**Kick-off: ten-inch field quadcopter**

We are a specialist maker and sell through dealers. Survey, search and delivery crews ask them for one small drone that films, lowers a parcel without landing and relays data. We will build a quadcopter on ten-inch propellers, with a stabilised camera in the nose and a removable belly module that holds a parcel winch and a data radio. Plan for 2,000 a year.

What it must do:
- Carry 3 kg on four M4 threads, 32 x 160 mm apart, with the belly module fitted, and hover for 5 minutes with it.
- Lower 2 kg by 15 m from the winch.
- Hover for 20 minutes without payload on its own battery.
- Weigh no more than 3 kg ready to fly, with module and battery but no payload.
- Pan the camera 75° each way, tilt it from straight up to straight down, and hold it level while the aircraft banks 40°.
- Land at 1 m/s with full payload and some sideways drift. Nothing may hang lower than 25 mm above level ground.

In the field:
- It travels in a case of 420 x 420 x 130 mm inside, with propellers and belly module packed separately.
- The module comes off without tools. The battery is changed in two minutes with one key.
- Crews already own 22.2 V, 8 Ah packs of 0.8 kg with a QS8 plug and two 20 mm straps. These must fit too.
- It works from −10 to +45 °C, in dust, dew and a light shower.

Dealers repair with hand tools and want few spare parts on the shelf.

The complete aircraft with its battery should cost us no more than 1,100 euros to make. Processes and suppliers are open.

## Design

**1. What the brief asks of the structure**

I plan on 2.7 kg ready to fly. With 3 kg of payload and a field pack in place of the 0.48 kg battery, it reaches 6.0 kg, or 59 N.

- Flight: 14.7 N a rotor in a laden hover. Each arm must also bear its motor's full 40 N.
- Landing: 140 N a foot. If that force were steady, four feet would stop 6.0 kg from 1 m/s in about 6 mm of give. I add 70 N sideways for drift.

**2. A long body between the propellers**

The motors stand 324 mm apart across and 300 mm fore and aft, which leaves 46 mm between the 254 mm discs. The discs come within 35 mm of the centreline, so nose and tail are 48 mm wide. Only the middle widens, to 85 mm.

The camera goes in the nose. Under the belly it would share its place and view with the winch.

Folding arms would pack smaller, but put four hinges in the thrust path. Fixed arms measure 365 mm across and fit the case. Fixed legs don't: the aircraft stands 211 mm high. So the legs fold, which brings it to 111 mm.

**3. Battery in two blocks**

The electronics sit in the middle, with cells before and behind: 2.8 and 3.7 Ah, 144 Wh together. At the same cross-section, an 8 Ah pack inside would need 179 x 8 / 6.5 = 220 mm of length instead of 179. The body would grow from 382 to 423 mm and miss the case.

The deck is the hatch. With two screws out it slides 5.5 mm aft off four studs. Field packs are strapped on top through its four slots and use the same QS8 socket, so two packs can never be connected together.

**4. Plates and arms: aluminium, for cost**

Carbon plate would save about 40 % of the plates' mass (1.6 against 2.7 g/cm³). The 3 kg limit can bear aluminium, the cost aim favours it, and it carries heat away from the speed controller.

The arms are 7075, 6 mm thick and 18 to 22 mm wide between motor and body. On landing, 140 N at 160 mm from the weakest section (22 x 6 mm) gives 170 MPa, against a yield near 500. One arm fits all four corners, two of them turned over, so dealers stock one part.

The middle plate is 7075 too. A landing is estimated to bring it to 230 MPa by its cable slot, which would leave little in 6061. This sheet is too hard for press nuts, so thin loose nuts clamp it on the arms.

The deck is 2.5 mm phenolic laminate, which insulates above the cells.

**5. Legs that lock without a latch**

Each leg is a 16 mm tube of 6061 with a 1.5 mm wall, splayed 21°. A spring inside draws its end into a pocket of the bracket. Pulled out 5 mm, it folds 111° inboard along the arm. The lowest part of the module stays 31 mm off the ground.

A phenolic tube with a 2.5 mm wall would weigh 5 g less. But a landing is estimated to bring it to 83 MPa of about 100, and a broken leg would tip the aircraft onto turning propellers. The aluminium tube has 227 mm³ of section modulus against 312, so it bears about 83 x 312 / 227 = 114 MPa, against a yield of at least 240.

The bracket is cast aluminium, because its cheeks are only 1.55 mm thick.

**6. Rotors: needed against available**

- Thrust: the motors are rated at 40 N, but by the laden torque below, their 0.62 N m peak gives only 14.7 x 0.62 / 0.3 = 30 N. That is 4 x 30 N against 59 N, a factor of 2.
- Torque, unladen: the laden 0.3 N m below x 2.7 / 6.0 = about 0.13 N m, against 0.26 lasting.
- Torque, laden: 160 W of ideal power a rotor, at 60 % efficiency and about 900 rad/s, is 0.3 N m. That is over the lasting rating and half the 0.62 N m peak, so motor heat limits heavy flights.
- Current: each controller channel gives 70 A, and the motor takes 62 A. On the internal battery the flight controller caps the sum at 130 A.

**7. Gimbal: three equal direct drives**

Gears would add play, so each axis has an 18 mm hollow-shaft motor of 4.5 mN m lasting and 8 peak.

- Yaw: about 60 g at 20 mm, brought to 300°/s in 0.05 s, needs 2.5 mN m.
- Roll: about 40 g at 15 mm, with the same ramp and 2 mm out of balance, needs 0.9 + 0.8 = 1.7 mN m.
- Pitch: about 20 g at 10 mm, likewise, needs 0.2 + 0.4 = 0.6 mN m.

Each motor has two bearings, and an idler bearing carries the camera's far side. Pins stop each axis about 3° past its range. The yaw axis lies 6 mm behind the pitch axis, over the centre of mass of what pans. Four silicone bellows carry the gimbal; their estimated 46 Hz bounce is still to be tested.

**8. Winch and its quick mount**

On the full 26 mm drum, 2 kg and the 0.05 kg hook weight need 20.1 N x 13 mm = 0.26 N m. The gear motor gives 0.3 lasting and 0.6 peak. Wound loosely to 30 mm, the line asks 0.30, all of the lasting torque. The pull acts up to 16 mm from the gearbox face and bends the 4 mm shaft to about 50 MPa. The brake holds without current. The 0.5 mm line breaks at 300 N, fifteen times the load before its knots weaken it.

Screws would hold the module, but need a tool. It slides on a T-rail instead. A hand knob enters a dimple 2.5 mm deep, and an off-centre pin allows only one way round. The payload threads lie ahead of the module and behind it.

**9. Wires**

Motor leads run on the arms under PVC covers. The gimbal's round leads pass through its hollow shafts; yaw has a flat flexible circuit. The battery's leads are clamped in the shell and form a loop, so that pulling the plug doesn't load the cells. The plug is the main switch.

**How it is made**

- Arms, plates, deck: routed from sheet, without dedicated tooling.
- Shells, nose cover, antenna seat, lid, radome, dome: ASA, injection moulded for outdoor use. At 2,000 a year the moulds pay.
- Module housing, module box, socket holder: glass-filled nylon, moulded.
- Gimbal frames, camera housing and cap, heat sink, rail, saddle, keel block, end plate: milled 6061.
- Drum, knob, hook weight: turned.
- Damper bracket, gimbal plate, yoke covers, box lid, rear plate, fork: laser-cut 5052, bent where needed.
- Leg brackets: investment cast. Leg tubes: sawn and slotted. Leg springs: coiled wire. Wire covers: sawn PVC channel. Battery pads: die-cut foam.
- Feet, lead clamp, dampers: moulded rubber or silicone.
- Flight controller, regulator, gimbal board: our own boards, coated with lacquer except at their sockets and pads. The bought speed controller, computer and control receiver get the same coat, except also where thermal pads lie.
- Bought: motors, propellers, speed controller, computer, radios, battery, plugs, gear motor, lens, fasteners.

**Assembly and service**

1. Lay socket and arms between the plates, bolt them, and add rail and standoffs.
2. Fit motors, brackets, legs and wire covers.
3. Fit the power socket and speed controller, solder the motor leads and lacquer the joints while the top is open, then finish the stack.
4. Lower the fitted shells over the frame.
5. Join yaw link, two gimbal motors and gimbal plate, and pull the plate onto the dampers. Add yoke and camera, threading the leads; bond in the idler and pitch stop pins, then the yoke covers.
6. Plug in the computer and close the nose.
7. Build the module, slide it on, tighten the knob and plug it in.
8. Fit the propellers, battery and deck; connect the battery last.

A leg comes off by its cross pin. An arm needs the shells, the stack and the rail taken off and its motor's leads unsoldered.

**Check against the brief**

- Ten-inch propellers: met.
- 3 kg on M4, 32 x 160 mm: pattern and thrust met; motor heat to be tested. A burnt-out motor would drop the aircraft, so on laden flights the flight controller must land it within the time which that test, at 45 °C and with the motors still hot from the flight before, shows to be safe. If this is under 5 minutes, the motors must be larger, and the battery too, or the unladen hover falls below 20 minutes.
- 5 minutes with 3 kg: power grows with mass to the power 1.5, so 390 W x (5.7 / 2.7)^1.5 = 1,200 W, and 144 Wh x 0.9 / 1,200 W = 6.5 minutes; to be tested.
- 2 kg by 15 m: 16 m of line. Torque isn't shown: 0.26 of 0.3 N m holds only for line packed without slack, and there is nothing in hand if the line lies loosely; to be tested as a unit. If the winding nears 30 mm, the gear motor must be stronger or the drum's barrel longer.
- 20 minutes of hover: 144 x 0.9 / 390 W = 20 minutes, with nothing in hand. At 480 W it would be 16. To be tested. If it falls short, the cells must grow, and the body with them, as far as the case allows.
- 3 kg ready to fly: 2.7 kg estimated; to be weighed. With a field pack in place of the cells and their 0.02 kg plug it comes to 2.7 - 0.48 - 0.02 + 0.8 = 3.0 kg, with nothing in hand; to be weighed too. Any excess must come off.
- Camera: pan, levelling and looking straight down met, with 90°, 45° and 120° of travel each way. Looking straight up missed: the joint turns that far, but the damper bracket and the nose block the view above about 34°. An open view needs the camera ahead of both the nose and its own yaw motor, and so a longer body, and a stronger yaw motor, as the weight that pans would lie off its axis: would 34° do for your crews?
- Landing: to be tested. The middle plate is estimated at 230 MPa against a yield near 500, and the leg at 114 MPa against at least 240. The stress in the bracket's thin cheeks must still be worked out.
- Ground clearance: met, 31 mm.
- Case: met, 382 x 365 x 111 mm. The rear legs fold only with the module off.
- Module without tools: met. Battery in two minutes: one key; to be timed.
- Field packs: plug and straps met, with a QS8 socket and 24 mm slots for the 20 mm straps.
- Temperature, dust and shower: to be tested. Our boards and the bought ones beside them are coated, as the bays are open to cooling air.
- Few spares: one arm, one bracket and one leg serve every corner.
- Repair with hand tools: met for legs and arms, with keys, a spanner, a spring puller, a soldering iron and glue. The camera's bonded idler pin must be warmed to free it, which is to be tried.
- 1,100 euros: not costed, which must be done before release. Aluminium and a phenolic deck in place of carbon plate, the common arm and the stock motors serve it.

The limit on laden flights must be set from the motor heat test before we release the aircraft. The model that follows doesn't have the camera's open view upward, which waits for your answer.

design.py (build123d, millimetres) builds the pieces and their assembly, and ends with product, the parts list, where each made piece names the folder of its shop programs. Its other words: bodies: what moves as one, the first standing still; joins: how the copies of a body hold; joints: a tree, each at 0 in the pose drawn; after: joints that move first; holds_by: the pair that keeps a setting, or hand, or load; lifted: off the floor for this move; stops: copies that meet at the end of a range; couples: gears, screws, belts and cables; springs: their two ends; cables: drawn only; order: each copy with the way it comes from, and how far; show: about six seconds of the product at work; comes_out: pulls right out; carries: the load of its use; yearly: how many are made in a year; spec: the ratings, loads, sizes and flows of such a product; drives: what moves each axis; tools: tool points with their payload; balances: it walks, flies, swims or balances; tolerances: datums, sizes and fits that matter, by piece. Part 1 of 5:

FILE: design.py
"""Ten-inch quadcopter with a three-axis nose gimbal and a removable belly module, which holds a parcel winch and a data radio.

The airframe's pieces are built about the middle of the rotors, with z = 0 on the arms' top and the nose toward -y.
"""
from functools import cache, partial
from math import atan, cos, degrees, pi, radians, sin, tan

from build123d import *


ADD, CUT, COMMON = Mode.ADD, Mode.SUBTRACT, Mode.INTERSECT
UP, DOWN, LEFT, RIGHT, FORE, AFT = (0, 0, 1), (0, 0, -1), (1, 0, 0), (-1, 0, 0), (0, -1, 0), (0, 1, 0)
STANDING = (Align.CENTER, Align.CENTER, Align.MIN)
SIDES = (1, -1)
CORNERS = [(1, -1), (-1, -1), (1, 1), (-1, 1)]  # front left, front right, rear left, rear right

# ---- Airframe
LIFT = 141  # the arms' top above the floor
MOTOR_X, MOTOR_Y = 162, 150
ARM_ANGLE = 41
ARM_T, BOTTOM_T, MIDDLE_T = 6, 3, 2
DECK_T, DECK_TONGUE = 2.5, (20, 2.5)
DECK_SLIDE, KEYHOLE_D, KEYHOLE_SLOT, KEYHOLE_WEB = 5.5, 7.6, 4.4, 1.4  # the deck is the battery's hatch: it slides aft off four studs
STUD_HEAD, STUD_SHOULDER = (7, 1), (4, 1.5)  # diameter and height
STANDOFF_D, STANDOFF_L = 5, 30
BELLY = -ARM_T - BOTTOM_T
ROOF = MIDDLE_T + STANDOFF_L
WALL, DRAFT = 1.6, 1  # of the mouldings; the draft in degrees
LEAN = tan(radians(DRAFT))
M3_CLEAR, M2_CLEAR, M16_CLEAR = 3.3, 2.3, 1.8
M3_INSERT, M2_INSERT, INSERT_L = 4, 3, 4  # holes for heat-set inserts
HARD_POINT, HARD_HOLE = (16, 80), 5.4  # four M4 press nuts ahead of the belly module and behind it, which take the payload
ROUTER_R = 1.7  # inside corners of the plates
NOSE_W, SHOULDER_W, WAIST_W = 24, 42.5, 34  # half widths
BODY_FRONT, SEAM, BODY_REAR, DECK_FRONT = -120, 18, 137, -103
FRONT_SHOULDER = [(NOSE_W, -78), (SHOULDER_W, -68)]
REAR_SHOULDER = [(SHOULDER_W, 59), (NOSE_W, 78)]
WAIST = [(SHOULDER_W, -39), (WAIST_W, -26), (WAIST_W, SEAM), (SHOULDER_W, 31)]
ARM_EDGE = [(23, 5), (9, 13), (-8, 13), (-17, 9), (-139, 11)]  # along and across the arm, from the motor's axis
ARM_ROOT = [(-157, 22), (-169, 22), (-188, 13), (-202, 13), (-213.3, 0), (-202, -13), (-165, -13)]
STACK = 30.5  # the standard M3 pattern of drone boards
ROOT_BOLT, SHOULDER_POST, NOSE_POST, TAIL_POST = (29, 29), (28, 55), (18, -114.5), (17, 131)
STRAP_SLOT_X, STRAP_SLOT_Y, STRAP_SLOT_L = 36, 40, 24
STRAP_ROOM = 2  # under the deck, from slot to slot
BARB, BARB_L, BARB_Y = 0.5, 10, 92  # tabs of the middle plate, which keep the rear shell on while the deck is off
LOOM_SLOT_W, LOOM_SLOTS = 12, [(-113, -20), (20, 133)]  # cable way under the cells
TIE_SLOTS, TIE_SLOT_Z = (-49, 39), 13
VENTS, VENT_Z, WAIST_SLOT = (111, 119, 127), 2.5, (-12, 5, -2)
SCOOP_TOP, SCOOP_WALL, SCOOP_MOUTH_END = 8.5, 1.3, -81  # an air scoop on each side wall, open downward
SCOOP_FRONT, SCOOP_REAR = (25.9, -118.3, -8.7), (28, -87.5, -4.8)  # the ends of its lip
BAR_T, LINK_NOTCH = 2.4, (-31.3, -21, 22.5)  # the bars that the cells lie against, and the notch for their link leads
USB_Y, USB_Z = -52, 24.5
GATE_X, GATE_Y = -SHOULDER_W - 1, -62  # a pad over an arm's notch takes the front shell's gate
SMA_Y, SMA_Z, SMA_D = -107, 14, 6.35  # SMA, 1/4-36
COVER_W, COVER_H, COVER_WALL, COVER_FROM, COVER_TO = 11, 5, 1, -163, -47  # wire covers
ARM_PLAY = 0.2  # over an arm or wire cover, in the shells' notches
NOTCH_ENDS = [(-40, -34.5, COVER_H + ARM_PLAY), (22.5, 30, ARM_PLAY)]  # where a notch crosses a slanted wall it ends square

# ---- Motors and propellers
BELL_D, BELL_FROM, BELL_TO, BELL_SEAT, SHAFT_TOP = 37.2, 9, 29.5, 35, 51.3
SHAFT_D, MOTOR_PCD, MOTOR_FOOT_T = 5, 19, 4  # M5 propeller shaft, four M3 on a 19 mm circle
STATOR_D, STATOR_L, STATOR_Z, MOTOR_TUBE_D = 31, 15, 12, 13.5
MOTOR_BEARINGS = (5, 24)  # heights of the two 685 bearings
PHASE_D, PHASE_PITCH, PHASE_Z, PHASE_SLEEVE = 2.6, 2.8, 6, 12  # the three leads, 16 AWG
MOTOR_HOLE = MOTOR_PCD / 2 * cos(pi / 4)
PROP_R, PROP_PITCH = 127, 114
HUB_D, HUB_H, HUB_PLATE_T, ROOT_D, ROOT_R, ROOT_PIN_D = 7.6, 8.5, 1, 10.2, 10.3, 3  # each blade ends in a drum, which is pinned between two plates
COLLAR_D, COLLAR_H, COLLAR_FLATS, COLLAR_NECK = 11, 1.8, 10, (8.4, 0.6)
COLLAR_SPIGOT, SEAT_TEETH = (6.2, 3), 18  # the collar nut's thread reaches into the hub, which it presses on the bell's knurled seat
BLADE = [(12, 6, 2.6), (20, 9, 2.6), (32, 13, 2.4), (48, 19, 2.2), (66, 22, 2), (86, 21, 1.7), (104, 17, 1.4), (118, 12, 1.1), (PROP_R, 5, 0.9)]  # radius, width, thickness
BLADE_EDGE, BLADE_STEEPEST, BLADE_ROOT_RISE = 0.8, 24, 1.2  # blunt edges

# ---- Legs
PIVOT_X, PIVOT_Z, SPLAY = -25.5, -19, 21
FOLD = 90 + SPLAY  # a leg folds inboard until it lies along its arm
LEG_D, LEG_WALL = 16, 1.5
LEG_OVER, LEG_PULL, FOLDED_SEAT = 9, 5, 5.5  # a leg's end is locked in a pocket when it stands and in a shallow seat when it is folded, and is pulled out of either
LEG_SPRING_D, LEG_SPRING_WIRE, ANCHOR_D, ANCHOR_HOLE, ANCHOR_DOWN = 6.5, 0.6, 2, 2.05, 18  # the spring in the leg, and the pin that it is hooked on
SOCKET_D, SOCKET_BORE, SOCKET_L, SOCKET_BACK, ELBOW_D, ELBOW_BORE = 21, 16.2, 21, 0.5, 22.4, 18.4
BRACKET_END, BRACKET_SCREW_X, STRUT_T = -45, -40, 5
BRACKET_W, CHEEK_GAP, CHEEK_DEPTH = 19.6, 16.5, 8.8  # cast cheeks don't spring, so they stand clear of the leg
BRACKET_EAR_T, BRACKET_EAR_REACH = 4, 10.5
BRACKET_BOSS_D, BRACKET_BOSS_W, BRACKET_HEAD_D, BRACKET_HEAD_SEAT = 9, 24, 6.4, 10.6
CROSS_PIN_D, CROSS_PIN_L, CROSS_SLOT, PIVOT_HOLE = 4.5, 22, 4.75, 4.8  # the pin is longer than the bracket's seats, so that its screws don't pinch the cheeks
FOOT_H, FOOT_RIM, FOOT_STEM, FOOT_BORE = 4, 1, 10, 5
LEG_L = (LIFT + PIVOT_Z - FOOT_H) / cos(radians(SPLAY))

# ---- Nose
NOSE_TIP, VISOR_T, VISOR_FOOT, HOOD_BOTTOM, HOOD_NOTCH, CHIN = -202, 2.4, 19.5, 17.3, 19.9, -121.4
WINDOW_W, WINDOW_TOP, WINDOW_BEVEL = 31, 29.5, 1.6
COVER_TOP, COVER_TOP_W, COVER_LUG, GRIP_DEEP = 48.5, 20.5, 34.4, 1.2
COVER_SCREW, COVER_SCREW_SEAT = (20.5, -190.5), 41
SINK_Y, SINK_L, SINK_BASE, SINK_H, FINS, FIN_T = -168.5, 38, 4.5, 10.5, 10, 1.8
SINK_SCREWS, SINK_PAD = (31, 31), 20
HUMP_TOP, HUMP_FOOT, HUMP_END, HUMP_BACK = 54, 42, -130, -121
COMPUTER_W, COMPUTER_POST, THERMAL_PAD_T, THERMAL_GAP = 36, 2.5, 1.5, 1

# ---- Gimbal
PITCH_Y, PITCH_Z, TILT = -177, 3, 15
YAW_Y = -171  # over the centre of mass of all that pans, so that a rolled ear stays between the hood's cheeks
YAW_RANGE, ROLL_RANGE, PITCH_UP, PITCH_DOWN, OVERRUN = 90, 45, 120, 120, 3
GM_D, GM_L, GM_PCD, GM_FLANGE, GM_BORE = 18, 9, 11, 2.4, 4  # gimbal motors
GM_BEARINGS, PILOT_D, PILOT_L, PILOT_PLAY = (0.6, 4.2), 6, 0.8, 0.02  # a pilot on each face centres the motor in a reamed hole
CAMERA_W, CAMERA_WALL, CAMERA_SEAT, CAP_T, CAP_SCREW = 19, 1.3, 10.5, 1.5, (-5.8, 3.5)
LENS_D, LENS_L, LENS_THREAD, FOCUS_GAP = 10.5, 3.5, 8, 0.5  # M8 x 0.5 board lens; its flange stands clear, so that it can be focused
SENSOR_SCREW = (3.5, -3.4)  # from below, into the sensor module's foot
YOKE_T, YOKE_H, EAR_R, YOKE_BACK, YOKE_COVER_T = 3, 16, 9, 16.5, 0.61
YOKE_IN, IDLER_IN, IDLER_GAP = CAMERA_SEAT + GM_L, 16.5, 1.2  # the inner faces of the motor's ear and of the idler's
PIN_D, PIN_HOLE, STOP_R = 3, 2.98, 11  # pressed pins: the yaw and roll stops, and the saddle's key
PITCH_STOP_D, PITCH_STOP_HOLE, PITCH_STOP_R = 1.5, 1.55, 5.5  # set in retaining compound
IDLER_SEAT, IDLER_PIN_D, IDLER_PIN_HOLE = 7.04, 2.99, 3.1  # the pin slips into the 683 bearing, and sets in retaining compound where the motor's axis puts it
YOKE_CORNER, MICRO_HEAD = 3, 3.6
BEAM_GROOVE, EAR_GROOVE, EAR_WINDOW = (6.4, 1.6, 11), (3.4, 1.7), (7.5, 12.8)  # the harness's way to the pitch axis
LINK_T, LINK_TOP, LINK_NOSE, LINK_TAIL, LINK_KNEE = 3, 26.5, 8, 9.5, (8, 10)
LINK_LINER, LINK_LINER_HOLE, LINK_LINER_Z = (4, 3, 3), 3.9, 14.3  # a silicone tube that grips the harness
GIMBAL_PLATE_T, GIMBAL_PLATE_Z = 1.9, LINK_TOP + GM_L
LEDGE_T, LEDGE_TOP, LEDGE_RELIEF = 1.21, VISOR_FOOT, 23.9  # the front dampers' bracket, clear of the yoke's sweep, and the rear ones' ledges
CLIP_X, CLIP_H, CLIP_FRONT = (16, 22.4), 4.6, -202.8  # the bracket's two clips, on which the visor's feet stand
DAMPER_H, DAMPER_RIB, DAMPER_FOLDS = 9.3, 6.5, 3
DAMPER_NECK, DAMPER_THROAT, DAMPER_BORE, DAMPER_GRIPS, DAMPER_KNOB = 4.4, 3.2, 4.8, (1.15, 1.85), 1.2  # hollow
FRONT_DAMPER, REAR_DAMPER = (13.7, -194.6), (15, -146.5)
TAB_END_D, TAB_W, TAB_FLAT, CRANK_ANGLE = 7.4, 6.4, 7.4, 45  # the plate's four tabs are cranked down to the dampers
GIMBAL_BOARD, GIMBAL_BOARD_SCREWS, GIMBAL_BOARD_Y, GIMBAL_BOARD_Z = (34, 31, 1), (28, 25), -133, 31.5  # it stands upright behind the gimbal

# ---- Tail
SEAT_W, SEAT_END, SEAT_BOTTOM, SEAT_TOP, SEAT_SCREW, SEAT_SHELF = 36, 179, 22, 37.5, (12.5, 27.5), 6
SEAT_WALL, SEAT_LID_SCREWS = 1.8, [(13, 174), (-13, 150)]  # a lid closes the seat from below
REAR_WALL, REAR_PAD, RECEIVER_X, RECEIVER_Z = 2.4, 3, -3, 15
DIPOLE, DIPOLE_D, DIPOLE_L, DIPOLE_SPIGOT = (-12.4, 172.5), 5, 60, (3.6, 4.6)  # the control link's antenna hangs from the seat, clear of cells and plates
ANTENNA_Y, RADOME_D, RADOME_H, RADOME_WALL = 162, 32, 32, 1.5

# ---- Stack and supply
BOARD_W, BOARD_T, ESC_T = 37, 1.6, 2
NUT_H, LOW_SPACER, HIGH_SPACER, GROMMET_D = 1.8, 0.8, 5, 4
ESC_PAD = (24, 21, 2)  # soft, squeezed to 1.6: it leads the transistors' heat into the middle plate, and so to the arms
ESC_Z = MIDDLE_T + NUT_H + LOW_SPACER
FC_Z = ESC_Z + ESC_T + HIGH_SPACER
REGULATOR_Z = FC_Z + BOARD_T + HIGH_SPACER
ESC_PAD_X, PHASE_PADS, CAPACITOR_X = 22, (12.5, 16, 19.5), 25
ESC_SOCKET_X, REGULATOR_PADS, MODULE_PADS = 6, 1.5, 2.1
# Sockets on the boards: the edge that each faces, and where it lies along that edge.
FC_SOCKETS = {"speed controller": (FORE, ESC_SOCKET_X), "nose": (FORE, -6), "satellite": (AFT, 6), "receiver": (AFT, -6), "usb": (LEFT, -7.5), "supply": (LEFT, 8), "module": (RIGHT, 0)}
REGULATOR_SOCKETS = {"battery": (AFT, 0), "nose": (FORE, 0), "controller": (LEFT, 8)}
GIMBAL_SOCKETS, YAW_SOCKET = {"harness": (AFT, -4.2), "supply": (AFT, 7.4)}, (5, -2)  # the yaw motor's lies on the back, and so does the inertial sensor's, behind the harness's
PACK_W, PACK_H, PACK_INNER, FORE_PACK_L, AFT_PACK_L = 44, 28, 24, 76, 103
PAD_W, PAD_L, PAD_CORNER, PAD_T, PAD_SQUEEZED = 12, 34, 2, 1.5, 1  # foam under and over the cells, which may swell by 1
PACK_Z, PAD_X, FLOOR_PADS, DECK_PADS = MIDDLE_T + PAD_SQUEEZED, 13, (-81, -44, 48, 102), (-71, 70, 105)  # those under the deck leave the straps' way free
PACK_LUG = (-31, 35, 49.5, 20.5)  # where the leads leave the cells
LEAD_Y, LEAD_Z, MAIN_LEAD_D, LOOP_BEND = 45, (25, 16), 6.3, 21  # the two 8 AWG leads to the plug
CLAMP_X, CLAMP_W, CLAMP_LIP, CLAMP_FOOT, CLAMP_HOLE, CLAMP_SQUEEZE = (-44.3, -39.3), 10, 1.5, 11, 6, 0.3  # a rubber grommet on those leads, which the deck presses into a notch of the rear shell
POWER_W, POWER_T, POWER_PITCH, POWER_DEEP, POWER_GRIP, POWER_PULL = 28, 13, 14, 11, 17, 15
ESC_POWER_X, POWER_BEND, POWER_Z = -22.5, 19, 26  # the socket's leads bend a quarter turn down into the speed controller, so that no push on the plug reaches it
POWER_BACK, POWER_MOUTH, FLANGE_T, POWER_EAR = -43, -64, 2.5, 18.5
HOLDER_X, HOLDER_HALF, HOLDER_WALL, HOLDER_SCREWS = (-53, -32.6), 17, 2.4, [(x, y) for x in (-37.5, -48.5) for y in (-11, 11)]
HOLDER_SPRUE = (sum(HOLDER_X) / 2, 0)  # a hole in the bottom plate clears its stub
BELLY_SOCKET_X, SIGNAL_W, SIGNAL_T, SIGNAL_DEEP, PLUG_GRIP = -27, 12, 7, 6, 0.02

# ---- Belly module
RAIL_FROM, RAIL_TO, RAIL_NECK, RAIL_HEAD, RAIL_NECK_H, RAIL_H, RAIL_PLAY = -37, 46, 20, 27, 5, 13, 0.1
RAIL_ROOF, RAIL_END_WALL, RAIL_LEAD, NECK_END = 6.5, 4, 1.5, RAIL_TO - 5  # over and behind the rail's pocket; its lead-in
RAIL_STOP = 3  # a block at the front, which the saddle's lips meet when the knob faces its dimple
SADDLE_PIN, KEY_WAY = (7, RAIL_TO - 3), 7  # off the middle, so that the saddle goes on one way round only
RAIL_SCREWS = [(0, -32), (-5, 0), (5, 0), (0, 35)]
SADDLE_W, SADDLE_TOP, SADDLE_BOTTOM = 40, -11, -25
SADDLE_SCREWS = [(0, -24), (0, 7), (-5.4, 36), (5.4, 36)]
SPRUE_Y, SPRUE_RELIEF = 21, 6  # a hole in the saddle clears the stub of the housing's sprue
KNOB_Y, KNOB_Z, KNOB_THREAD, KNOB_PITCH = -30, -19, 5, 0.8
DIMPLE_D, DIMPLE_DEEP = 4, 2.5  # in the rail's side, for the knob's dog point
KNOB_BRAKE = (17.3, KNOB_Y)  # a nylon-tipped screw presses on the knob's thread from below
KNOB_STUD = [(0, 0), (1.75, 0), (1.75, 2.6), (KNOB_THREAD / 2, 3), (KNOB_THREAD / 2, 8.1), (1.9, 8.1), (1.9, 9.5)]
KNOB_FLATS = 7.5  # across the hexagon of its waist
KNOB_GRIP = [(7.5, 9.5), (8, 10), (8, 15.5), (7.5, 16), (5.5, 16), (5.5, 19), (4.2, 19), (4.2, 31), (6, 31), (6.5, 31.5), (6.5, 34.5), (6, 35), (0, 35)]
HOOD_Y, HOOD_Z, HOOD_R, HOOD_LEFT, HOOD_RIGHT, HOOD_FLOOR, HOOD_SKIRT, HOOD_WALL = 36, -58.3, 33, -40, 37.5, -62, -66, 1.8
HOOD_REAR = HOOD_Y + HOOD_R + 0.3
HOOD_SCREWS, END_LUG_D, END_LUG_SEAT = [(6.7, -60.5), (63, -56.5)], 9.5, 6.4
ARCH, ARCH_R, ARCH_END, BROW_T = (23, -70), 14.3, 33.5, 1.5  # the drum shows through it
NECK_W, NECK_FRONT, NECK_BLEND, NECK_LUG_R = 22, -9, 5, 10
BOX_W, BOX_FRONT, BOX_REAR, BOX_BOTTOM, BOX_TOP, BOX_WALL = 26, -28, 1, -102.7, -43, 2
BOX_SCREW, KEEL_SCREW, BOX_LEAD_SLOT = (5.2, -56), (5.2, -77), (12, -72.8, -66.8)  # in the box's rear wall
LID_W, LID_TOP, LID_T, FORK_TOP = 21, -51, 0.91, -94.5
PLATE_T, FORK_SCREW, FORK_SINK, REAR_SCREW = 2.28, (5.2, -98.7), 6.3, (26, -57.5)
ROD_X, ROD_Z, ROD_L, ROD_LUG_T, SLEEVE_L = 17, -68, 90, 3, 25
ROD_BLEND, ROD_BLEND_L, ROD_WAY = 6, 13, 7.4
END_T, CHANNEL_Y, CHANNEL_W, CHANNEL_H, CHANNEL_RIB, CHANNEL_BOTTOM, CHANNEL_TOP = 2, 34, 28, 2, 3.5, -72.5, -24.5
END_WINDOWS = [(24.5, 43.5, -34.5, -31), (30, 38, -41, -36), (38.5, 42.5, -63, -51.5), (27.5, 32.5, -63.5, -55)]
DOME_D, DOME_H, DOME_SPIGOT, FLUTES, FLUTE_DEEP = 35, 17, 30, 8, 0.7
REAR_PLATE_HALF, REAR_HOLE, BLADE_SCREWS = 38.5, (20, -75.5), [(34, -66), (34, -72)]
BLADE_FEED, FEED_HOLE = (28.5, -69), 4  # the antenna's lead
BOX_BOARD_L, BOX_BOARD_Y, BOX_BOARD_Z = 17, -18, -72  # radio and winch controller stand against the box's side walls
MODULE_LEAD_Y, MODULE_LEAD_HOLE = 26, (14, 9)  # the module's plug passes through it

# ---- Winch: it lowers a parcel of 2 kg by 15 m
WINCH_Z, BULKHEAD = -53.5, (-11.9, -9.9)  # the axis, and the seats of the gear motor and of its screws
GEAR_D, GEAR_L, GEAR_TAIL, GEAR_PILOT, GEAR_PCD = 22, 37.5, (14, 3.5), 10, 17  # the 22 mm planetary gearhead's face: four M2
GEAR_SHAFT_D, GEAR_SHAFT_L, GEAR_FLAT = 4, 18, 1.5
DRUM_FROM, DRUM_D, BARREL_D, BARREL_L = -7.5, 35, 16, 10.5
DRUM_RIBS, RIB_T, RIB_GAP, RIB_ROOT_D = 3, 1.5, 1.85, 22
LINE_D, WINCH_DROP, WOUND_D, LINE_HOLE = 0.5, 15000, 26, 1  # the line is longer than the drop, so that its last turns stay on the barrel
KNOT_D, KNOT_DEEP, KNOT_WALL = 2.5, 5, 1  # a pocket in the drum's ribbed end for the line's knot, and its wall to the grooves
KEEL_X, KEEL_REAR, KEEL_Z, KEEL_CHEEK, SHELF_X, SHELF_REAR, SHELF_T = (-20.5, 16.5), 19, (-80, -74), (14, -6), -6, 29, 2
EYELET_D, EYELET_FLANGE, STOW_X, STOW_D, STOW_L, STOW_GAP = 4, (6, 0.8), 11.5, 4, 12, 0.5  # the line's guide, and the sensor that finds the weight home
POD_X, POD_Y, POD_Z, POD_CORNER, POD_SCREWS = -37, (5, 21), (-88.5, -66.3), 4, (8, 16)  # the rangefinder, which tells how much line to pay out
WEIGHT_D, WEIGHT_H, WEIGHT_ROUNDS, WEIGHT_STEM, HOOK_SHANK = 34, 8, (4.5, 2.5), (8, 1.2), 4


# ---- Features that many pieces share
def both(*points):
    """The points and their mirror images across the middle."""
    return [(side * p[0], *p[1:]) for p in points for side in SIDES]


def reverse(way):
    return tuple(-w for w in way)


def four(x, y):
    return [(sx * x, sy * y) for sx, sy in CORNERS]


def symmetric(half):
    """A closed outline from its +x half."""
    return [*half, *[(-p[0], *p[1:]) for p in reversed(half)]]


def two_sided(half):
    """A profile to be turned, from its upper half."""
    return [*half, *[(r, -z, *own) for r, z, *own in reversed(half)]]


def outline(points, radius=0):
    """A polygon with rounded corners; a third value gives a corner a radius of its own."""
    with BuildSketch(mode=Mode.PRIVATE) as sketch:
        with BuildLine():
            Polyline([p[:2] for p in points], close=True)
        make_face()
        for x, y, *own in points:
            if r := (own[0] if own else radius):
                fillet(sketch.vertices().sort_by_distance((x, y, 0))[0], r)
    return sketch.sketch


def grown(sketch, amount):
    with BuildSketch(mode=Mode.PRIVATE) as larger:
        add(sketch)
        offset(amount=amount)
    return larger.sketch


def sketch_plane(axis, at):
    return {"x": (Plane.YZ.offset(at), LEFT), "y": (Plane.XZ.offset(-at), AFT), "z": (Plane.XY.offset(at), UP)}[axis]


def prism(sketch, axis, start, end, mode=ADD):
    """Extrudes a sketch along an axis; the sketch is drawn in the two other coordinates, in their order."""
    plane, way = sketch_plane(axis, start)
    extrude([face.moved(plane.location) for face in sketch.faces()], amount=end - start, dir=way, mode=mode)


def drafted(sketch, axis, start, end, mode=ADD, angle=DRAFT):
    """A prism that narrows from start to end, so that it leaves its mould."""
    plane, way = sketch_plane(axis, start)
    run = Vector(way) * (end - start)
    for face in sketch.faces():
        solid = Solid.extrude(face.moved(plane.location), run)
        walls = [wall for wall in solid.faces() if abs(wall.normal_at().dot(Vector(way))) < 0.5]
        add(solid.draft(walls, Plane(plane.origin, z_dir=run), angle), mode=mode)


def flared(sketch, axis, start, end, mode=ADD):
    """A prism that widens from start to end."""
    drafted(sketch, axis, start, end, mode, -DRAFT)


def discs(points, d):
    with BuildSketch(mode=Mode.PRIVATE) as sketch:
        with Locations(*points):
            Circle(d / 2)
    return sketch.sketch


def panel(u0, u1, v0, v1, radius=0):
    return outline([(u0, v0), (u1, v0), (u1, v1), (u0, v1)], radius)


def block(x0, x1, y0, y1, z0, z1, mode=ADD):
    with Locations(((x0 + x1) / 2, (y0 + y1) / 2, (z0 + z1) / 2)):
        Box(abs(x1 - x0), abs(y1 - y0), abs(z1 - z0), mode=mode)


def facing(point, way):
    return Plane(origin=point, z_dir=way).location


def boss(points, way, d, length, mode=ADD):
    with Locations([facing(p, way) for p in points]):
        Cylinder(d / 2, length, align=STANDING, mode=mode)


def bore(points, way, d, depth):
    boss(points, way, d, depth, CUT)


def level(points, z):
    return [(x, y, z) for x, y in points]


def turned(profile, mode=ADD):
    """Revolves (radius, height) points about z."""
    revolve([face.moved(Plane.XZ.location) for face in outline(profile).faces()], Axis.Z, mode=mode)


def hexagon(across_flats):
    with BuildSketch(mode=Mode.PRIVATE) as sketch:
        RegularPolygon(across_flats / 2, 6, major_radius=False)
    return sketch.sketch


def ring(outside, inside, height):
    with BuildPart() as part:
        Cylinder(outside / 2, height, align=STANDING)
        Hole(inside / 2)
    return part.part


def arc_slot(radius, middle, sweep, width):
    with BuildSketch(mode=Mode.PRIVATE) as sketch:
        with BuildLine(mode=Mode.PRIVATE) as path:
            CenterArc((0, 0), radius, middle - sweep / 2, sweep)
        SlotArc(path.edge(), width)
    return sketch.sketch


# ---- Frame
ARM_FRAMES = [Location((sx * MOTOR_X, sy * MOTOR_Y, 0), (0, 0, sy * (90 - sx * (90 - ARM_ANGLE)))) for sx, sy in CORNERS]
ARM_PLACES = [frame * Location((0, 0, -ARM_T / 2), (0 if sx == sy else 180, 0, 0)) for frame, (sx, sy) in zip(ARM_FRAMES, CORNERS)]
STACK_HOLES, ROOT_HOLES = four(STACK / 2, STACK / 2), four(*ROOT_BOLT)
END_POSTS = both(NOSE_POST, TAIL_POST)
DECK_STUDS, DECK_SCREWS, HARD_POINTS = four(*SHOULDER_POST), both(TAIL_POST), four(*HARD_POINT)
POSTS = DECK_STUDS + DECK_SCREWS + both(NOSE_POST)


@cache
def body_plan(nose=(NOSE_W, BODY_FRONT)):
    return outline(symmetric([nose, *FRONT_SHOULDER, *WAIST, *REAR_SHOULDER, (NOSE_W, BODY_REAR)]), 2.5)


def flare(z):
    """How far the shells' walls stand outside the plan at a height."""
    return (ROOF - z) * LEAN


@cache
def arm_plan():
    return outline([*ARM_EDGE, *ARM_ROOT, *[(x, -y) for x, y in reversed(ARM_EDGE)]], 3)


def arm_holes():
    bolts = [(ARM_FRAMES[2].inverse() * Pos(*p)).position for p in ((STACK / 2, STACK / 2), ROOT_BOLT, SHOULDER_POST)]
    return [*[(p.X, p.Y) for p in bolts], *four(MOTOR_HOLE, MOTOR_HOLE), (BRACKET_SCREW_X, 0)]


def make_arm():
    """One arm serves all four corners: two of them lie upside down."""
    with BuildPart() as arm:
        with BuildSketch():
            add(arm_plan())
        extrude(amount=ARM_T / 2, both=True)
        with Locations(*arm_holes()):
            Hole(M3_CLEAR / 2)
        Hole(4)  # room for the end of the motor's shaft
    return arm.part


def signal_plug(grow=0):
    return panel(-SIGNAL_T / 2 - grow, SIGNAL_T / 2 + grow, -SIGNAL_W / 2 - grow, SIGNAL_W / 2 + grow, ROUTER_R)


def make_bottom_plate():
    with BuildPart() as plate:
        with BuildSketch(Plane.XY.offset(BELLY)):
            add(grown(body_plan(), 0.5))
            for side in SIDES:
                add(panel(side * (NOSE_W - 3.5), side * (NOSE_W + 4), SCOOP_FRONT[1] + 11, SCOOP_MOUTH_END - 1, 2), mode=CUT)  # the scoops' throats
            add(outline([(1 - WAIST_W, -HOLDER_HALF - 6), (HOLDER_X[0] + 10, -HOLDER_HALF), (HOLDER_X[0], -HOLDER_HALF, 2), (HOLDER_X[0], HOLDER_HALF, 2),
                         (HOLDER_X[0] + 7, HOLDER_HALF), (1 - SHOULDER_W, WAIST[-1][1] + 2), (1 - WAIST_W, WAIST[-1][1] + 2)]))  # an ear for the power socket
            with Locations((BELLY_SOCKET_X, 0)):
                add(signal_plug(0.2), mode=CUT)
            with Locations((0, -100), (0, 100)):
                with GridLocations(9, 0, 3, 1):
                    SlotOverall(24, 4, rotation=90, mode=CUT)  # cooling air and drains
        extrude(amount=BOTTOM_T)
        with Locations(*STACK_HOLES, *ROOT_HOLES, *POSTS, *RAIL_SCREWS, *HOLDER_SCREWS):
            Hole(M3_CLEAR / 2)
        with Locations(*HARD_POINTS, HOLDER_SPRUE):
            Hole(HARD_HOLE / 2)
    return plate.part


def make_middle_plate():
    """Clamps the arm roots, and is the floor of the battery bays."""
    with BuildPart() as plate:
        with BuildSketch():
            add(grown(body_plan(), -WALL - 0.3))
            root, tip = NOSE_W - WALL - 0.8, NOSE_W - WALL + flare(0) + BARB
            for side in SIDES:
                add(outline([(side * root, BARB_Y - BARB_L / 2 - 4), (side * tip, BARB_Y - BARB_L / 2), (side * tip, BARB_Y + BARB_L / 2), (side * root, BARB_Y + BARB_L / 2 + 4)]))
            with Locations(ARM_FRAMES):
                with Locations((COVER_FROM + 8, 0)):
                    RectangleRounded(30, COVER_W + 1, 2, mode=CUT)  # round the wire covers
            for y0, y1 in LOOM_SLOTS:
                add(panel(-LOOM_SLOT_W / 2, LOOM_SLOT_W / 2, y0, y1, 3), mode=CUT)
            add(panel(-WAIST_W - 2, BELLY_SOCKET_X + SIGNAL_T / 2, -SIGNAL_W / 2 + 0.5, SIGNAL_W / 2 - 0.5, 2), mode=CUT)
            with Locations(*RAIL_SCREWS[1:3]):
                Circle(3.25, mode=CUT)  # the rail's screws pass through
        extrude(amount=MIDDLE_T)
        with Locations(*POSTS, *STACK_HOLES, *ROOT_HOLES):
            Hole(M3_CLEAR / 2)
    return plate.part


def keyhole_slots(width):
    with BuildSketch(mode=Mode.PRIVATE) as slots:
        with Locations([(x, y - DECK_SLIDE / 2) for x, y in DECK_STUDS]):
            SlotCenterToCenter(DECK_SLIDE, width, rotation=90)
    return slots.sketch


def make_deck():
    """The battery's hatch: with its two tail screws out, it slides aft and lifts off."""
    with BuildPart() as deck:
        with BuildSketch(Plane.XY.offset(ROOF)):
            tongue = [(DECK_TONGUE[0] / 2, DECK_FRONT - DECK_TONGUE[1], 0.8), (DECK_TONGUE[0] / 2, DECK_FRONT + 0.3, ROUTER_R)]  # hooks under the nose cover
            add(outline(symmetric([*tongue, (NOSE_W, DECK_FRONT + 0.3, 1), *FRONT_SHOULDER, *REAR_SHOULDER, (NOSE_W, BODY_REAR - 0.2)]), 2.5))
            with Locations(*four(STRAP_SLOT_X, STRAP_SLOT_Y)):
                SlotOverall(STRAP_SLOT_L, 3.5, rotation=90, mode=CUT)  # for the two 20 mm straps that come with a field pack
            with Locations([(x, y - DECK_SLIDE) for x, y in DECK_STUDS]):
                Circle(KEYHOLE_D / 2, mode=CUT)
            add(keyhole_slots(KEYHOLE_SLOT), mode=CUT)
        extrude(amount=DECK_T)
        prism(keyhole_slots(KEYHOLE_D), "z", ROOF + KEYHOLE_WEB, ROOF + DECK_T, CUT)  # the studs' heads lie flush
        with Locations(*level(DECK_SCREWS, ROOF + DECK_T)):
            CounterSinkHole(M3_CLEAR / 2, 3.4, counter_sink_angle=90)
    return deck.part


def wire_cover_section():
    w, inner = COVER_W / 2, COVER_W / 2 - COVER_WALL
    return [(w, 0), (w, COVER_H - 0.8), (w - 0.8, COVER_H), (0.8 - w, COVER_H), (-w, COVER_H - 0.8), (-w, 0),
            (-inner, 0), (-inner, COVER_H - COVER_WALL), (inner, COVER_H - COVER_WALL), (inner, 0)]


def make_wire_cover():
    with BuildPart() as cover:
        prism(outline(wire_cover_section()), "x", COVER_FROM, COVER_TO)
    return cover.part


# ---- Shells and nose
UNDER, OUTSIDE = BELLY - 4, SHOULDER_W + 20  # cuts run out below the shells and beside them
INSIDE, VISOR = NOSE_W - WALL, NOSE_TIP + VISOR_T


@cache
def shell_room():
    """The bays, and the notches for the arms, their wire covers and the stack's air."""
    (front, rear, top), cover = WAIST_SLOT, COVER_W / 2 + 0.3
    with BuildPart(mode=Mode.PRIVATE) as room:
        flared(grown(body_plan(), -WALL), "z", ROOF, UNDER)
        for place, frame in zip(ARM_PLACES, ARM_FRAMES):
            flared(Pos(0, 0, ARM_T / 2) * place * grown(arm_plan(), 0.3), "z", ARM_PLAY, UNDER)
            flared(frame * panel(COVER_FROM - 7, COVER_FROM + 17, -cover, cover), "z", COVER_H + ARM_PLAY, UNDER)
        flared(panel(-WAIST_W - 3, WAIST_W + 3, front, rear), "z", top, UNDER)
        for y0, y1, height in NOTCH_ENDS:
            flared(panel(-SHOULDER_W - 2, SHOULDER_W + 2, y0, y1), "z", height, UNDER)
    return room.part


def seam(gap):
    """The plane in which the two shells meet; it leans by the draft."""
    return Plane(origin=(0, SEAM + gap, (ROOF - ARM_T) / 2), z_dir=(0, 1, LEAN))


def tie_slot(side, y):
    prism(panel(y - 4, y + 4, TIE_SLOT_Z - 4, TIE_SLOT_Z + 4, 1), "x", side * (SHOULDER_W - 3), side * OUTSIDE)


def link_notch(way):
    x0, x1, floor = LINK_NOTCH
    with BuildPart(mode=Mode.PRIVATE) as notch:
        drafted(panel(x0, x1, way * (PACK_INNER + 0.5), way * (PACK_INNER - BAR_T - 1.2)), "z", ROOF, floor)
    return notch.part


def pack_stops(way, length, rib_foot):
    """A bar across the body and two ribs, between which a block of cells sits. The bar dips under the battery's link leads."""
    (_, step, floor), near, far = LINK_NOTCH, way * (PACK_INNER - 0.3), way * (PACK_INNER + length + 0.3)
    with BuildPart(mode=Mode.PRIVATE) as bar:
        drafted(panel(-SHOULDER_W, SHOULDER_W, near, near - way * BAR_T), "z", ROOF, floor - 4)
        prism(outline([(SHOULDER_W, ROOF - 4), (step + 6, ROOF - 4), (step + 3, floor - 4), (SHOULDER_W, floor - 4)]), "y", near + way, near - way * 2 * BAR_T, CUT)
        flared(grown(body_plan(), -WALL / 2), "z", ROOF, 0, COMMON)
        add(link_notch(way), mode=CUT)
    add(bar.part)
    for side in SIDES:
        drafted(panel(side * (NOSE_W - 0.3), side * (NOSE_W - 4.3), far, far + way * 1.8), "z", ROOF, rib_foot)


def gimbal_board_screws():
    return both((GIMBAL_BOARD_SCREWS[0] / 2, GIMBAL_BOARD_Y, GIMBAL_BOARD_Z + GIMBAL_BOARD_SCREWS[1] / 2))


def board_posts():
    """A post on a wing of each cheek holds the gimbal board."""
    for side, (x, y, top) in zip(SIDES, gimbal_board_screws()):
        drafted(panel(x - side * 3.3, side * (NOSE_W - 0.8), y + 2, y + 5.5), "z", ROOF, ROOF - 9)
        drafted(panel(x - 3.3, x + 3.3, y + 2, y + 5.5), "z", ROOF, top + 3.2)
    boss(gimbal_board_screws(), AFT, 5.8, 3)
    bore(gimbal_board_screws(), AFT, M2_INSERT, 5.5)


def hood_room():
    """Between the hood's cheeks and under them; they are notched over the yoke."""
    wide = NOSE_W + 6
    with BuildPart(mode=Mode.PRIVATE) as room:
        flared(outline(symmetric([(wide, NOSE_TIP - 20), (wide, CHIN + 2), (INSIDE + 2.8, CHIN + 2), (INSIDE + 0.8, CHIN)])), "z", ROOF, UNDER)
        split(bisect_by=Plane.XY.offset(HOOD_BOTTOM), keep=Keep.BOTTOM)
        flared(panel(-INSIDE, INSIDE, NOSE_TIP - 20, CHIN), "z", ROOF, UNDER)
        prism(outline([(-187, HOOD_BOTTOM), (-185, HOOD_NOTCH), (-154, HOOD_NOTCH), (-152, HOOD_BOTTOM)]), "x", -wide, wide)
    return room.part


def rear_ledge(side):
    x, y = REAR_DAMPER
    return outline([(side * (INSIDE + 1), y - 4), (side * (x - 4), y - 4, 3.5), (side * (x - 4), y + 4, 3.5), (side * (INSIDE + 1), y + 4)])


def scoop(side, inset):
    """The scoop's outside, or the room in it."""
    foot, root = NOSE_W + flare(SCOOP_TOP), side * (NOSE_W - 3)
    with BuildPart(mode=Mode.PRIVATE) as bulge:
        sections = []
        for z in (SCOOP_TOP + 1, UNDER):
            lip = [(side * (foot - inset + (x - foot) * (SCOOP_TOP - z) / (SCOOP_TOP - low)), y + way * (inset + 2 * LEAN * (z - low))) for way, (x, y, low) in zip(SIDES, (SCOOP_FRONT, SCOOP_REAR))]
            sections.append(outline([(root, lip[0][1]), *lip, (root, lip[1][1])]).face().moved(Pos(0, 0, z)))
        loft(sections, ruled=True)
    return bulge.part


def scoop_room(side):
    """The room in the scoop, and its mouth under the slanted lip."""
    (_, y0, z0), (_, y1, z1) = SCOOP_FRONT, SCOOP_REAR
    lip = lambda y: (y, z0 + (z1 - z0) * (y - y0) / (y1 - y0))
    with BuildPart(mode=Mode.PRIVATE) as room:
        add(scoop(side, SCOOP_WALL))
        prism(outline([(y0 - 1, UNDER), lip(y0 - 1), lip(SCOOP_MOUTH_END - 1), (SCOOP_MOUTH_END, UNDER)]), "x", side * (NOSE_W - 3), side * (NOSE_W + 8))
        block(side * (NOSE_W - 3), side * (NOSE_W + 0.7), y0 - 1, y1, UNDER, -ARM_T)  # the lip laps over the bottom plate
    return room.part


def front_windows(side):
    with BuildPart(mode=Mode.PRIVATE) as windows:
        tie_slot(side, TIE_SLOTS[0])
        boss([(side * (INSIDE - 1), SMA_Y, SMA_Z)], (side, 0, 0), 6.5, OUTSIDE - INSIDE + 1)
        if side > 0:
            prism(panel(USB_Y - 7, USB_Y + 7, USB_Z - 1.9, USB_Z + 1.9, 1.5), "x", SHOULDER_W - 3, OUTSIDE)
    return windows.part


def make_front_shell():
    (x, y), front = COVER_SCREW, VISOR + 0.2
    with BuildPart() as shell:
        flared(body_plan((NOSE_W, front, 0)), "z", ROOF, -ARM_T)
        split(bisect_by=seam(-0.1), keep=Keep.BOTTOM)
        block(GATE_X, -SHOULDER_W, GATE_Y - 2, GATE_Y + 2, ARM_PLAY, ARM_PLAY + 2.5)
        for side in SIDES:
            add(scoop(side, 0))
            add(scoop_room(side), mode=CUT)
            add(front_windows(side), mode=CUT)
        add(shell_room(), mode=CUT)
        add(hood_room(), mode=CUT)
        drafted(panel(1 - INSIDE, INSIDE - 1, CHIN - 1, CHIN + 5), "z", ROOF, 24, CUT)  # air and leads pass to the nose
        for side in SIDES:
            prism(rear_ledge(side), "z", LEDGE_TOP - LEDGE_T, LEDGE_TOP)
            drafted(panel(side * (INSIDE - 0.4), side * (INSIDE + 1), REAR_DAMPER[1] - 4, REAR_DAMPER[1] + 4), "z", LEDGE_TOP, ROOF)
            drafted(outline([(side * (INSIDE + 1), y - 3), (side * (x - 3), y - 3, 2.9), (side * (x - 3), y + 3, 2.9), (side * (INSIDE + 1), y + 3)]), "z", ROOF, LEDGE_TOP)  # takes the cover above and the bracket below
        bore(level(both(REAR_DAMPER), LEDGE_TOP), DOWN, DAMPER_NECK, LEDGE_T)
        bore(level(both(COVER_SCREW), ROOF), DOWN, M2_INSERT, INSERT_L + 1.5)
        bore(level(both(COVER_SCREW), LEDGE_TOP), UP, M2_INSERT, INSERT_L + 1.5)
        board_posts()
        pack_stops(-1, FORE_PACK_L, SMA_Z - 4.5)  # its ribs keep the cells off the antenna sockets
        drafted(panel(-WAIST_W - 4, 4 - WAIST_W, -HOLDER_HALF - 1, SEAM + 3), "z", ROOF, -ARM_T, CUT)  # the socket's holder stands in this gap
        for side in SIDES:  # the front strap passes over the waist
            block(side * (WAIST_W - 3), side * (STRAP_SLOT_X + 4), -STRAP_SLOT_Y, STRAP_SLOT_L / 2 - STRAP_SLOT_Y + DECK_SLIDE - 1.8, ROOF - STRAP_ROOM, ROOF, CUT)
    return shell.part


def rear_windows(side):
    with BuildPart(mode=Mode.PRIVATE) as windows:
        if side > 0:
            tie_slot(side, TIE_SLOTS[1])
        for y in VENTS:
            prism(panel(y - 2, y + 2, VENT_Z - 5.5, VENT_Z + 5.5, 1), "x", side * (INSIDE - 1), side * OUTSIDE)
        block(side * (INSIDE - 1), side * OUTSIDE, BARB_Y - BARB_L / 2 - 2, BARB_Y + BARB_L / 2 + 2, -0.1, MIDDLE_T + 0.3)  # snaps over the middle plate's tab
    return windows.part


def tail_seat():
    """The flat for the antenna's seat, with the holes for its screws and leads."""
    with BuildPart(mode=Mode.PRIVATE) as flat:
        block(-SEAT_W / 2 - 0.6, SEAT_W / 2 + 0.6, BODY_REAR, BODY_REAR + 20, SEAT_BOTTOM - 0.3, ROOF)
        boss([(x, BODY_REAR, z) for x, z in both(SEAT_SCREW)], FORE, M3_CLEAR, REAR_PAD)
        boss([(0, BODY_REAR, SEAT_SCREW[1])], FORE, 6, REAR_PAD)
    return flat.part

def barb_ramps():
    with BuildPart(mode=Mode.PRIVATE) as ramps:
        for side in SIDES:
            ramp = [(INSIDE - 0.5, 2.5 - ARM_T), (INSIDE + 0.4, 2.5 - ARM_T), (INSIDE + 1.3, -ARM_T), (INSIDE - 0.5, -ARM_T)]
            prism(outline([(side * x, z) for x, z in ramp]), "y", BARB_Y - BARB_L / 2 - 2, BARB_Y + BARB_L / 2 + 2)
    return ramps.part


def make_rear_shell():
    with BuildPart(mode=Mode.PRIVATE) as lining:  # the rear wall is thicker, as it carries the antenna's seat
        drafted(panel(-SHOULDER_W, SHOULDER_W, BODY_REAR - REAR_WALL, BODY_REAR + WALL), "z", ROOF, MIDDLE_T + 0.5)
        flared(grown(body_plan(), -WALL / 2), "z", ROOF, 0, COMMON)
    with BuildPart() as shell:
        flared(body_plan(), "z", ROOF, -ARM_T)
        split(bisect_by=seam(0.1), keep=Keep.TOP)
        add(shell_room(), mode=CUT)
        pack_stops(1, AFT_PACK_L, ROOF - 10)
        add(lining.part)
        for x, z in both(SEAT_SCREW):
            prism(outline([(x - 3.3, ROOF), (x - 3.1, z - 3.1, 3), (x + 3.1, z - 3.1, 3), (x + 3.3, ROOF)]), "y", BODY_REAR - REAR_PAD, BODY_REAR - 1)
        add(tail_seat(), mode=CUT)
        add(barb_ramps(), mode=CUT)
        for side in SIDES:
            add(rear_windows(side), mode=CUT)
        flared(panel(*CLAMP_X, LEAD_Y - CLAMP_W / 2, LEAD_Y + CLAMP_W / 2), "z", CLAMP_FOOT, ROOF, CUT)  # for the lead clamp
    return shell.part


def power_plug(grow=0):
    """The plug's outline, seen from the side."""
    return panel(-POWER_W / 2 - grow, POWER_W / 2 + grow, POWER_Z - POWER_T / 2 - grow, POWER_Z + POWER_T / 2 + grow, 2)


def power_screws(x):
    return [(x, side * POWER_EAR, POWER_Z) for side in SIDES]


HOLDER_FLOOR, EAR_HALF = HOLDER_WALL - ARM_T, 3.8


def holder_room():
    with BuildPart(mode=Mode.PRIVATE) as room:
        drafted(panel(HOLDER_X[0] + HOLDER_WALL, HOLDER_X[1] + 20, -POWER_W / 2 - 0.4, POWER_W / 2 + 0.4, 2), "z", ROOF, HOLDER_FLOOR)
        drafted(panel(HOLDER_X[0] - 1, HOLDER_X[1], -POWER_W / 2 - 0.4, POWER_W / 2 + 0.4), "z", ROOF, POWER_Z - POWER_T / 2)
    return room.part


def holder_face():
    """The flat for the socket's flange, with the holes for its inserts and a slot for the stack's air."""
    outer = HOLDER_X[0]
    with BuildPart(mode=Mode.PRIVATE) as face:
        block(outer - 20, outer, -2 * HOLDER_HALF, 2 * HOLDER_HALF, -ARM_T, ROOF)
        boss(power_screws(outer), LEFT, M3_INSERT, INSERT_L + 2.5)
        drafted(panel(-9, 9, HOLDER_FLOOR + 7, HOLDER_FLOOR + 11, 1), "x", outer, outer + HOLDER_WALL + 1)
    return face.part


def make_socket_holder():
    """A channel on the bottom plate, to which the socket's flange is screwed: it takes the plug's push and pull."""
    outer, inner = HOLDER_X
    with BuildPart() as holder:
        drafted(panel(outer - 2, inner, -HOLDER_HALF, HOLDER_HALF), "z", ROOF, -ARM_T)
        drafted(panel(outer - 2, outer + INSERT_L + 2.3, -POWER_EAR - EAR_HALF, POWER_EAR + EAR_HALF), "z", POWER_Z + EAR_HALF, POWER_Z - EAR_HALF)
        add(holder_room(), mode=CUT)
        add(holder_face(), mode=CUT)
        drafted(discs(HOLDER_SCREWS, 7.6), "z", HOLDER_FLOOR, INSERT_L + 1.8 - ARM_T)
        bore(level(HOLDER_SCREWS, -ARM_T), UP, M3_INSERT, INSERT_L + 1.8)
    return holder.part


def make_lead_clamp():
    """Threaded on the battery's leads and bonded there, it keeps the plug's pull from the cells' tabs."""
    half, wall = CLAMP_W / 2, -SHOULDER_W - flare((CLAMP_FOOT + ROOF) / 2)
    with BuildPart() as clamp:
        prism(panel(LEAD_Y - half - CLAMP_LIP, LEAD_Y + half + CLAMP_LIP, CLAMP_FOOT, ROOF + CLAMP_SQUEEZE, 1), "x", *CLAMP_X)
        for side in SIDES:  # grooves for the wall
            block(wall - 0.2, wall + WALL + 0.2, LEAD_Y + side * (half + 0.2), LEAD_Y + side * CLAMP_W, CLAMP_FOOT, ROOF + CLAMP_SQUEEZE, CUT)
        bore([(CLAMP_X[0], LEAD_Y, z) for z in LEAD_Z], LEFT, CLAMP_HOLE, CLAMP_X[1] - CLAMP_X[0])
    return clamp.part


def sink_screws():
    return [(x, SINK_Y + y) for x, y in four(SINK_SCREWS[0] / 2, SINK_SCREWS[1] / 2)]


SINK_REAR = SINK_Y + SINK_L / 2 + 0.4


def cover_section(inset):
    """The nose cover from the front."""
    wall, upper = NOSE_W - inset, COVER_TOP_W - inset
    return outline(symmetric([(wall + flare(15), 15), (wall + flare(37), 37 - 0.45 * inset), (upper, 42.5 - 0.45 * inset), (upper - 13 * LEAN, 55.5)]))


def corner_facets(inset):
    for side in SIDES:
        for origin, normal in (((side * 21.5, NOSE_TIP, 38), (side, -1.3, 0.8)), ((side * COVER_TOP_W, NOSE_TIP + 6, 45.5), (side, -0.6, 0.8))):
            split(bisect_by=Plane(origin=origin, z_dir=normal).offset(-inset), keep=Keep.BOTTOM)


def cover_room():
    """Under the nose cover, with the visor's window and the slot for the deck's tongue."""
    roof, rear, half, bevel = COVER_TOP - WALL, DECK_FRONT - WALL, WINDOW_W / 2, WINDOW_BEVEL + 0.4
    side_view = [(VISOR - flare(15), 15), (VISOR - flare(41.5), 41.5), (VISOR + 5, roof), (SINK_REAR + 1.2, roof), (SINK_REAR + 5, HUMP_TOP - WALL), (HUMP_END, HUMP_TOP - WALL),
                 (HUMP_BACK - 2.5, HUMP_TOP - 4.2), (HUMP_BACK - 1.5, HUMP_FOOT - WALL), (-110.5, HUMP_FOOT - WALL), (rear + flare(35.6), 35.6), (rear + flare(15), 15)]
    arch = lambda wider: outline(symmetric([(half + wider + 0.4, 15), (half + wider, WINDOW_TOP + wider, 5.5 + wider)]))
    with BuildPart(mode=Mode.PRIVATE) as room:
        prism(outline(side_view), "x", -NOSE_W, NOSE_W)
        prism(cover_section(WALL), "y", NOSE_TIP, DECK_FRONT, COMMON)
        corner_facets(WALL)
        prism(arch(0), "y", NOSE_TIP, VISOR + 1)
        loft([arch(wider).face().moved(Plane.XZ.offset(-y).location) for wider, y in ((bevel, NOSE_TIP - 0.4), (0, NOSE_TIP + WINDOW_BEVEL))])
        block(-DECK_TONGUE[0] / 2 - 2.2, DECK_TONGUE[0] / 2 + 2.2, rear - 1, DECK_FRONT + 1, ROOF, ROOF + DECK_T + 0.1)
    return room.part


def grip_recesses(side):
    with BuildPart(mode=Mode.PRIVATE) as recesses:
        for steps in ([(-153, 39.5), (-147, ROOF), (-136, ROOF), (-142, 39.5)], [(-131, 39.5), (-125, ROOF), (-112, ROOF), (-106, 39.5)]):
            prism(outline(steps), "x", side * (NOSE_W - GRIP_DEEP), side * OUTSIDE)
    return recesses.part


def cover_wells():
    """The wells of the cover's four screws."""
    with BuildPart(mode=Mode.PRIVATE) as wells:
        flared(discs(both(COVER_SCREW), 4.2), "z", COVER_SCREW_SEAT, HUMP_TOP)
        flared(discs(both(NOSE_POST), 6.2), "z", COVER_LUG, HUMP_TOP)
    return wells.part


def cover_outside():
    sink_front = SINK_Y - SINK_L / 2 - 0.4
    side_view = [(NOSE_TIP - flare(VISOR_FOOT), VISOR_FOOT), (NOSE_TIP - flare(41), 41), (NOSE_TIP + 3, 46), (NOSE_TIP + 9, 49.5), (sink_front, 49.5), (sink_front, COVER_TOP),
                 (SINK_REAR, COVER_TOP), (SINK_REAR + 4, HUMP_TOP), (HUMP_END, HUMP_TOP), (HUMP_BACK - 1, HUMP_TOP - 3), (HUMP_BACK, HUMP_FOOT), (-110, HUMP_FOOT),
                 (DECK_FRONT + flare(36.5), 36.5), (DECK_FRONT, ROOF), (VISOR, ROOF), (VISOR - flare(VISOR_FOOT), VISOR_FOOT)]
    with BuildPart(mode=Mode.PRIVATE) as outside:
        prism(outline(side_view), "x", -NOSE_W - 1, NOSE_W + 1)
        prism(cover_section(0), "y", NOSE_TIP - 1, DECK_FRONT, COMMON)
        corner_facets(0)
    return outside.part


def make_nose_cover():
    with BuildPart(mode=Mode.PRIVATE) as lining:  # the screws' towers, and the wall behind the grip recesses
        for side in SIDES:
            for (x, y), r in ((COVER_SCREW, 3.2), (NOSE_POST, 4.4)):
                flared(outline([(side * (NOSE_W + 1), y - r), (side * (x - r), y - r, r - 0.1), (side * (x - r), y + r, r - 0.1), (side * (NOSE_W + 1), y + r)]), "z", ROOF, HUMP_TOP)
            flared(panel(side * (INSIDE - GRIP_DEEP), side * (NOSE_W + 1), -154, DECK_FRONT), "z", ROOF, HUMP_TOP)
    with BuildPart() as cover:
        add(cover_outside())
        add(cover_room() - lining.part, mode=CUT)
        for side in SIDES:
            add(grip_recesses(side), mode=CUT)
        prism(panel(-SINK_PAD / 2 - 0.3, SINK_PAD / 2 + 0.3, SINK_Y - SINK_PAD / 2 - 0.3, SINK_Y + SINK_PAD / 2 + 0.3, 2), "z", COVER_TOP - WALL, COVER_TOP, CUT)
        bore(level(sink_screws(), COVER_TOP), DOWN, M2_CLEAR, WALL)
        add(cover_wells(), mode=CUT)
        bore(level(both(COVER_SCREW), ROOF), UP, M2_CLEAR, COVER_SCREW_SEAT - ROOF)
        bore(level(both(NOSE_POST), ROOF), UP, M3_CLEAR, COVER_LUG - ROOF)
    return cover.part


FIN_PITCH = (2 * COVER_TOP_W - FIN_T) / (FINS - 1)


def make_heat_sink():
    screws = four(SINK_SCREWS[0] / 2, SINK_SCREWS[1] / 2)
    with BuildPart() as sink:
        Box(2 * COVER_TOP_W, SINK_L, SINK_H, align=STANDING)
        with Locations((0, 0, SINK_BASE)):
            with GridLocations(FIN_PITCH, 0, FINS - 1, 1):
                Box(FIN_PITCH - FIN_T, SINK_L, SINK_H, align=STANDING, mode=CUT)
        for x, y in screws:  # room for the screw heads
            inner, outer = COVER_TOP_W - 2 * FIN_PITCH, COVER_TOP_W - FIN_T
            side, end = (1 if x > 0 else -1), (1 if y > 0 else -1)
            block(side * inner, side * outer, y - end * 3.5, end * SINK_L / 2, SINK_BASE, SINK_H, CUT)
        prism(panel(-SINK_PAD / 2, SINK_PAD / 2, -SINK_PAD / 2, SINK_PAD / 2, 2), "z", -WALL, 0)  # reaches through the cover to the processor
        with Locations(*screws):
            Hole(M2_CLEAR / 2)
    return sink.part


# ---- Tail
SEAT_FLOOR, SPIGOT_D, SPIGOT_H = SEAT_BOTTOM + WALL, RADOME_D - 2 * RADOME_WALL - 0.25, 3


def seat_room():
    half, rear, roof = SEAT_W / 2 - SEAT_WALL, SEAT_END - SEAT_WALL, SEAT_TOP - SEAT_WALL
    with BuildPart(mode=Mode.PRIVATE) as room:
        drafted(panel(-half, half, BODY_REAR + SEAT_WALL, rear, 1), "z", SEAT_BOTTOM, roof)
        flared(panel(-SEAT_W, SEAT_W, BODY_REAR, BODY_REAR + SEAT_SHELF + SEAT_WALL), "z", ROOF - SEAT_WALL, roof, CUT)
        boss([(0, ANTENNA_Y, roof)], UP, SPIGOT_D - 2 * SEAT_WALL, SPIGOT_H)
    return room.part


def seat_face():
    """The flat that lies on the rear shell, with the holes for inserts and leads."""
    with BuildPart(mode=Mode.PRIVATE) as face:
        block(-SEAT_W, SEAT_W, BODY_REAR - 20, BODY_REAR, SEAT_BOTTOM, ROOF - 0.1)
        boss([(x, BODY_REAR, z) for x, z in both(SEAT_SCREW)], AFT, M3_INSERT, INSERT_L + 1.5)
        boss([(0, BODY_REAR, SEAT_SCREW[1] - 0.5)], AFT, 6, SEAT_WALL + 0.5)
    return face.part


def make_antenna_seat():
    """A tray, open downward."""
    half, shelf = SEAT_W / 2, BODY_REAR + SEAT_SHELF
    with BuildPart() as seat:
        drafted(outline(symmetric([(half, BODY_REAR - 1), (half, SEAT_END, 2)])), "z", SEAT_BOTTOM, SEAT_TOP)
        prism(outline([(BODY_REAR - 1, ROOF - 0.1), (shelf, ROOF - 0.1), (shelf + 0.1, SEAT_TOP - 1), (shelf + 1.1, SEAT_TOP), (BODY_REAR - 1, SEAT_TOP)]), "x", -half, half, CUT)  # the deck slides out over this shelf
        boss([(0, ANTENNA_Y, SEAT_TOP)], UP, SPIGOT_D, SPIGOT_H)  # for the radome
        add(seat_room(), mode=CUT)
        for side in SIDES:
            flared(panel(side * (SEAT_SCREW[0] - 3.6), side * (half - 1), BODY_REAR + 1, shelf + 0.8), "z", SEAT_FLOOR, ROOF - 1)
        flared(discs(SEAT_LID_SCREWS, 6.8), "z", SEAT_FLOOR, SEAT_TOP - 1)
        bore(level(SEAT_LID_SCREWS, SEAT_FLOOR), UP, M2_INSERT, INSERT_L)
        drafted(discs(SEAT_LID_SCREWS, M2_INSERT), "z", SEAT_FLOOR + INSERT_L, SEAT_TOP - SEAT_WALL, CUT)
        add(seat_face(), mode=CUT)
        bore([(0, ANTENNA_Y, SEAT_TOP + SPIGOT_H)], DOWN, 5, SEAT_WALL)
    return seat.part
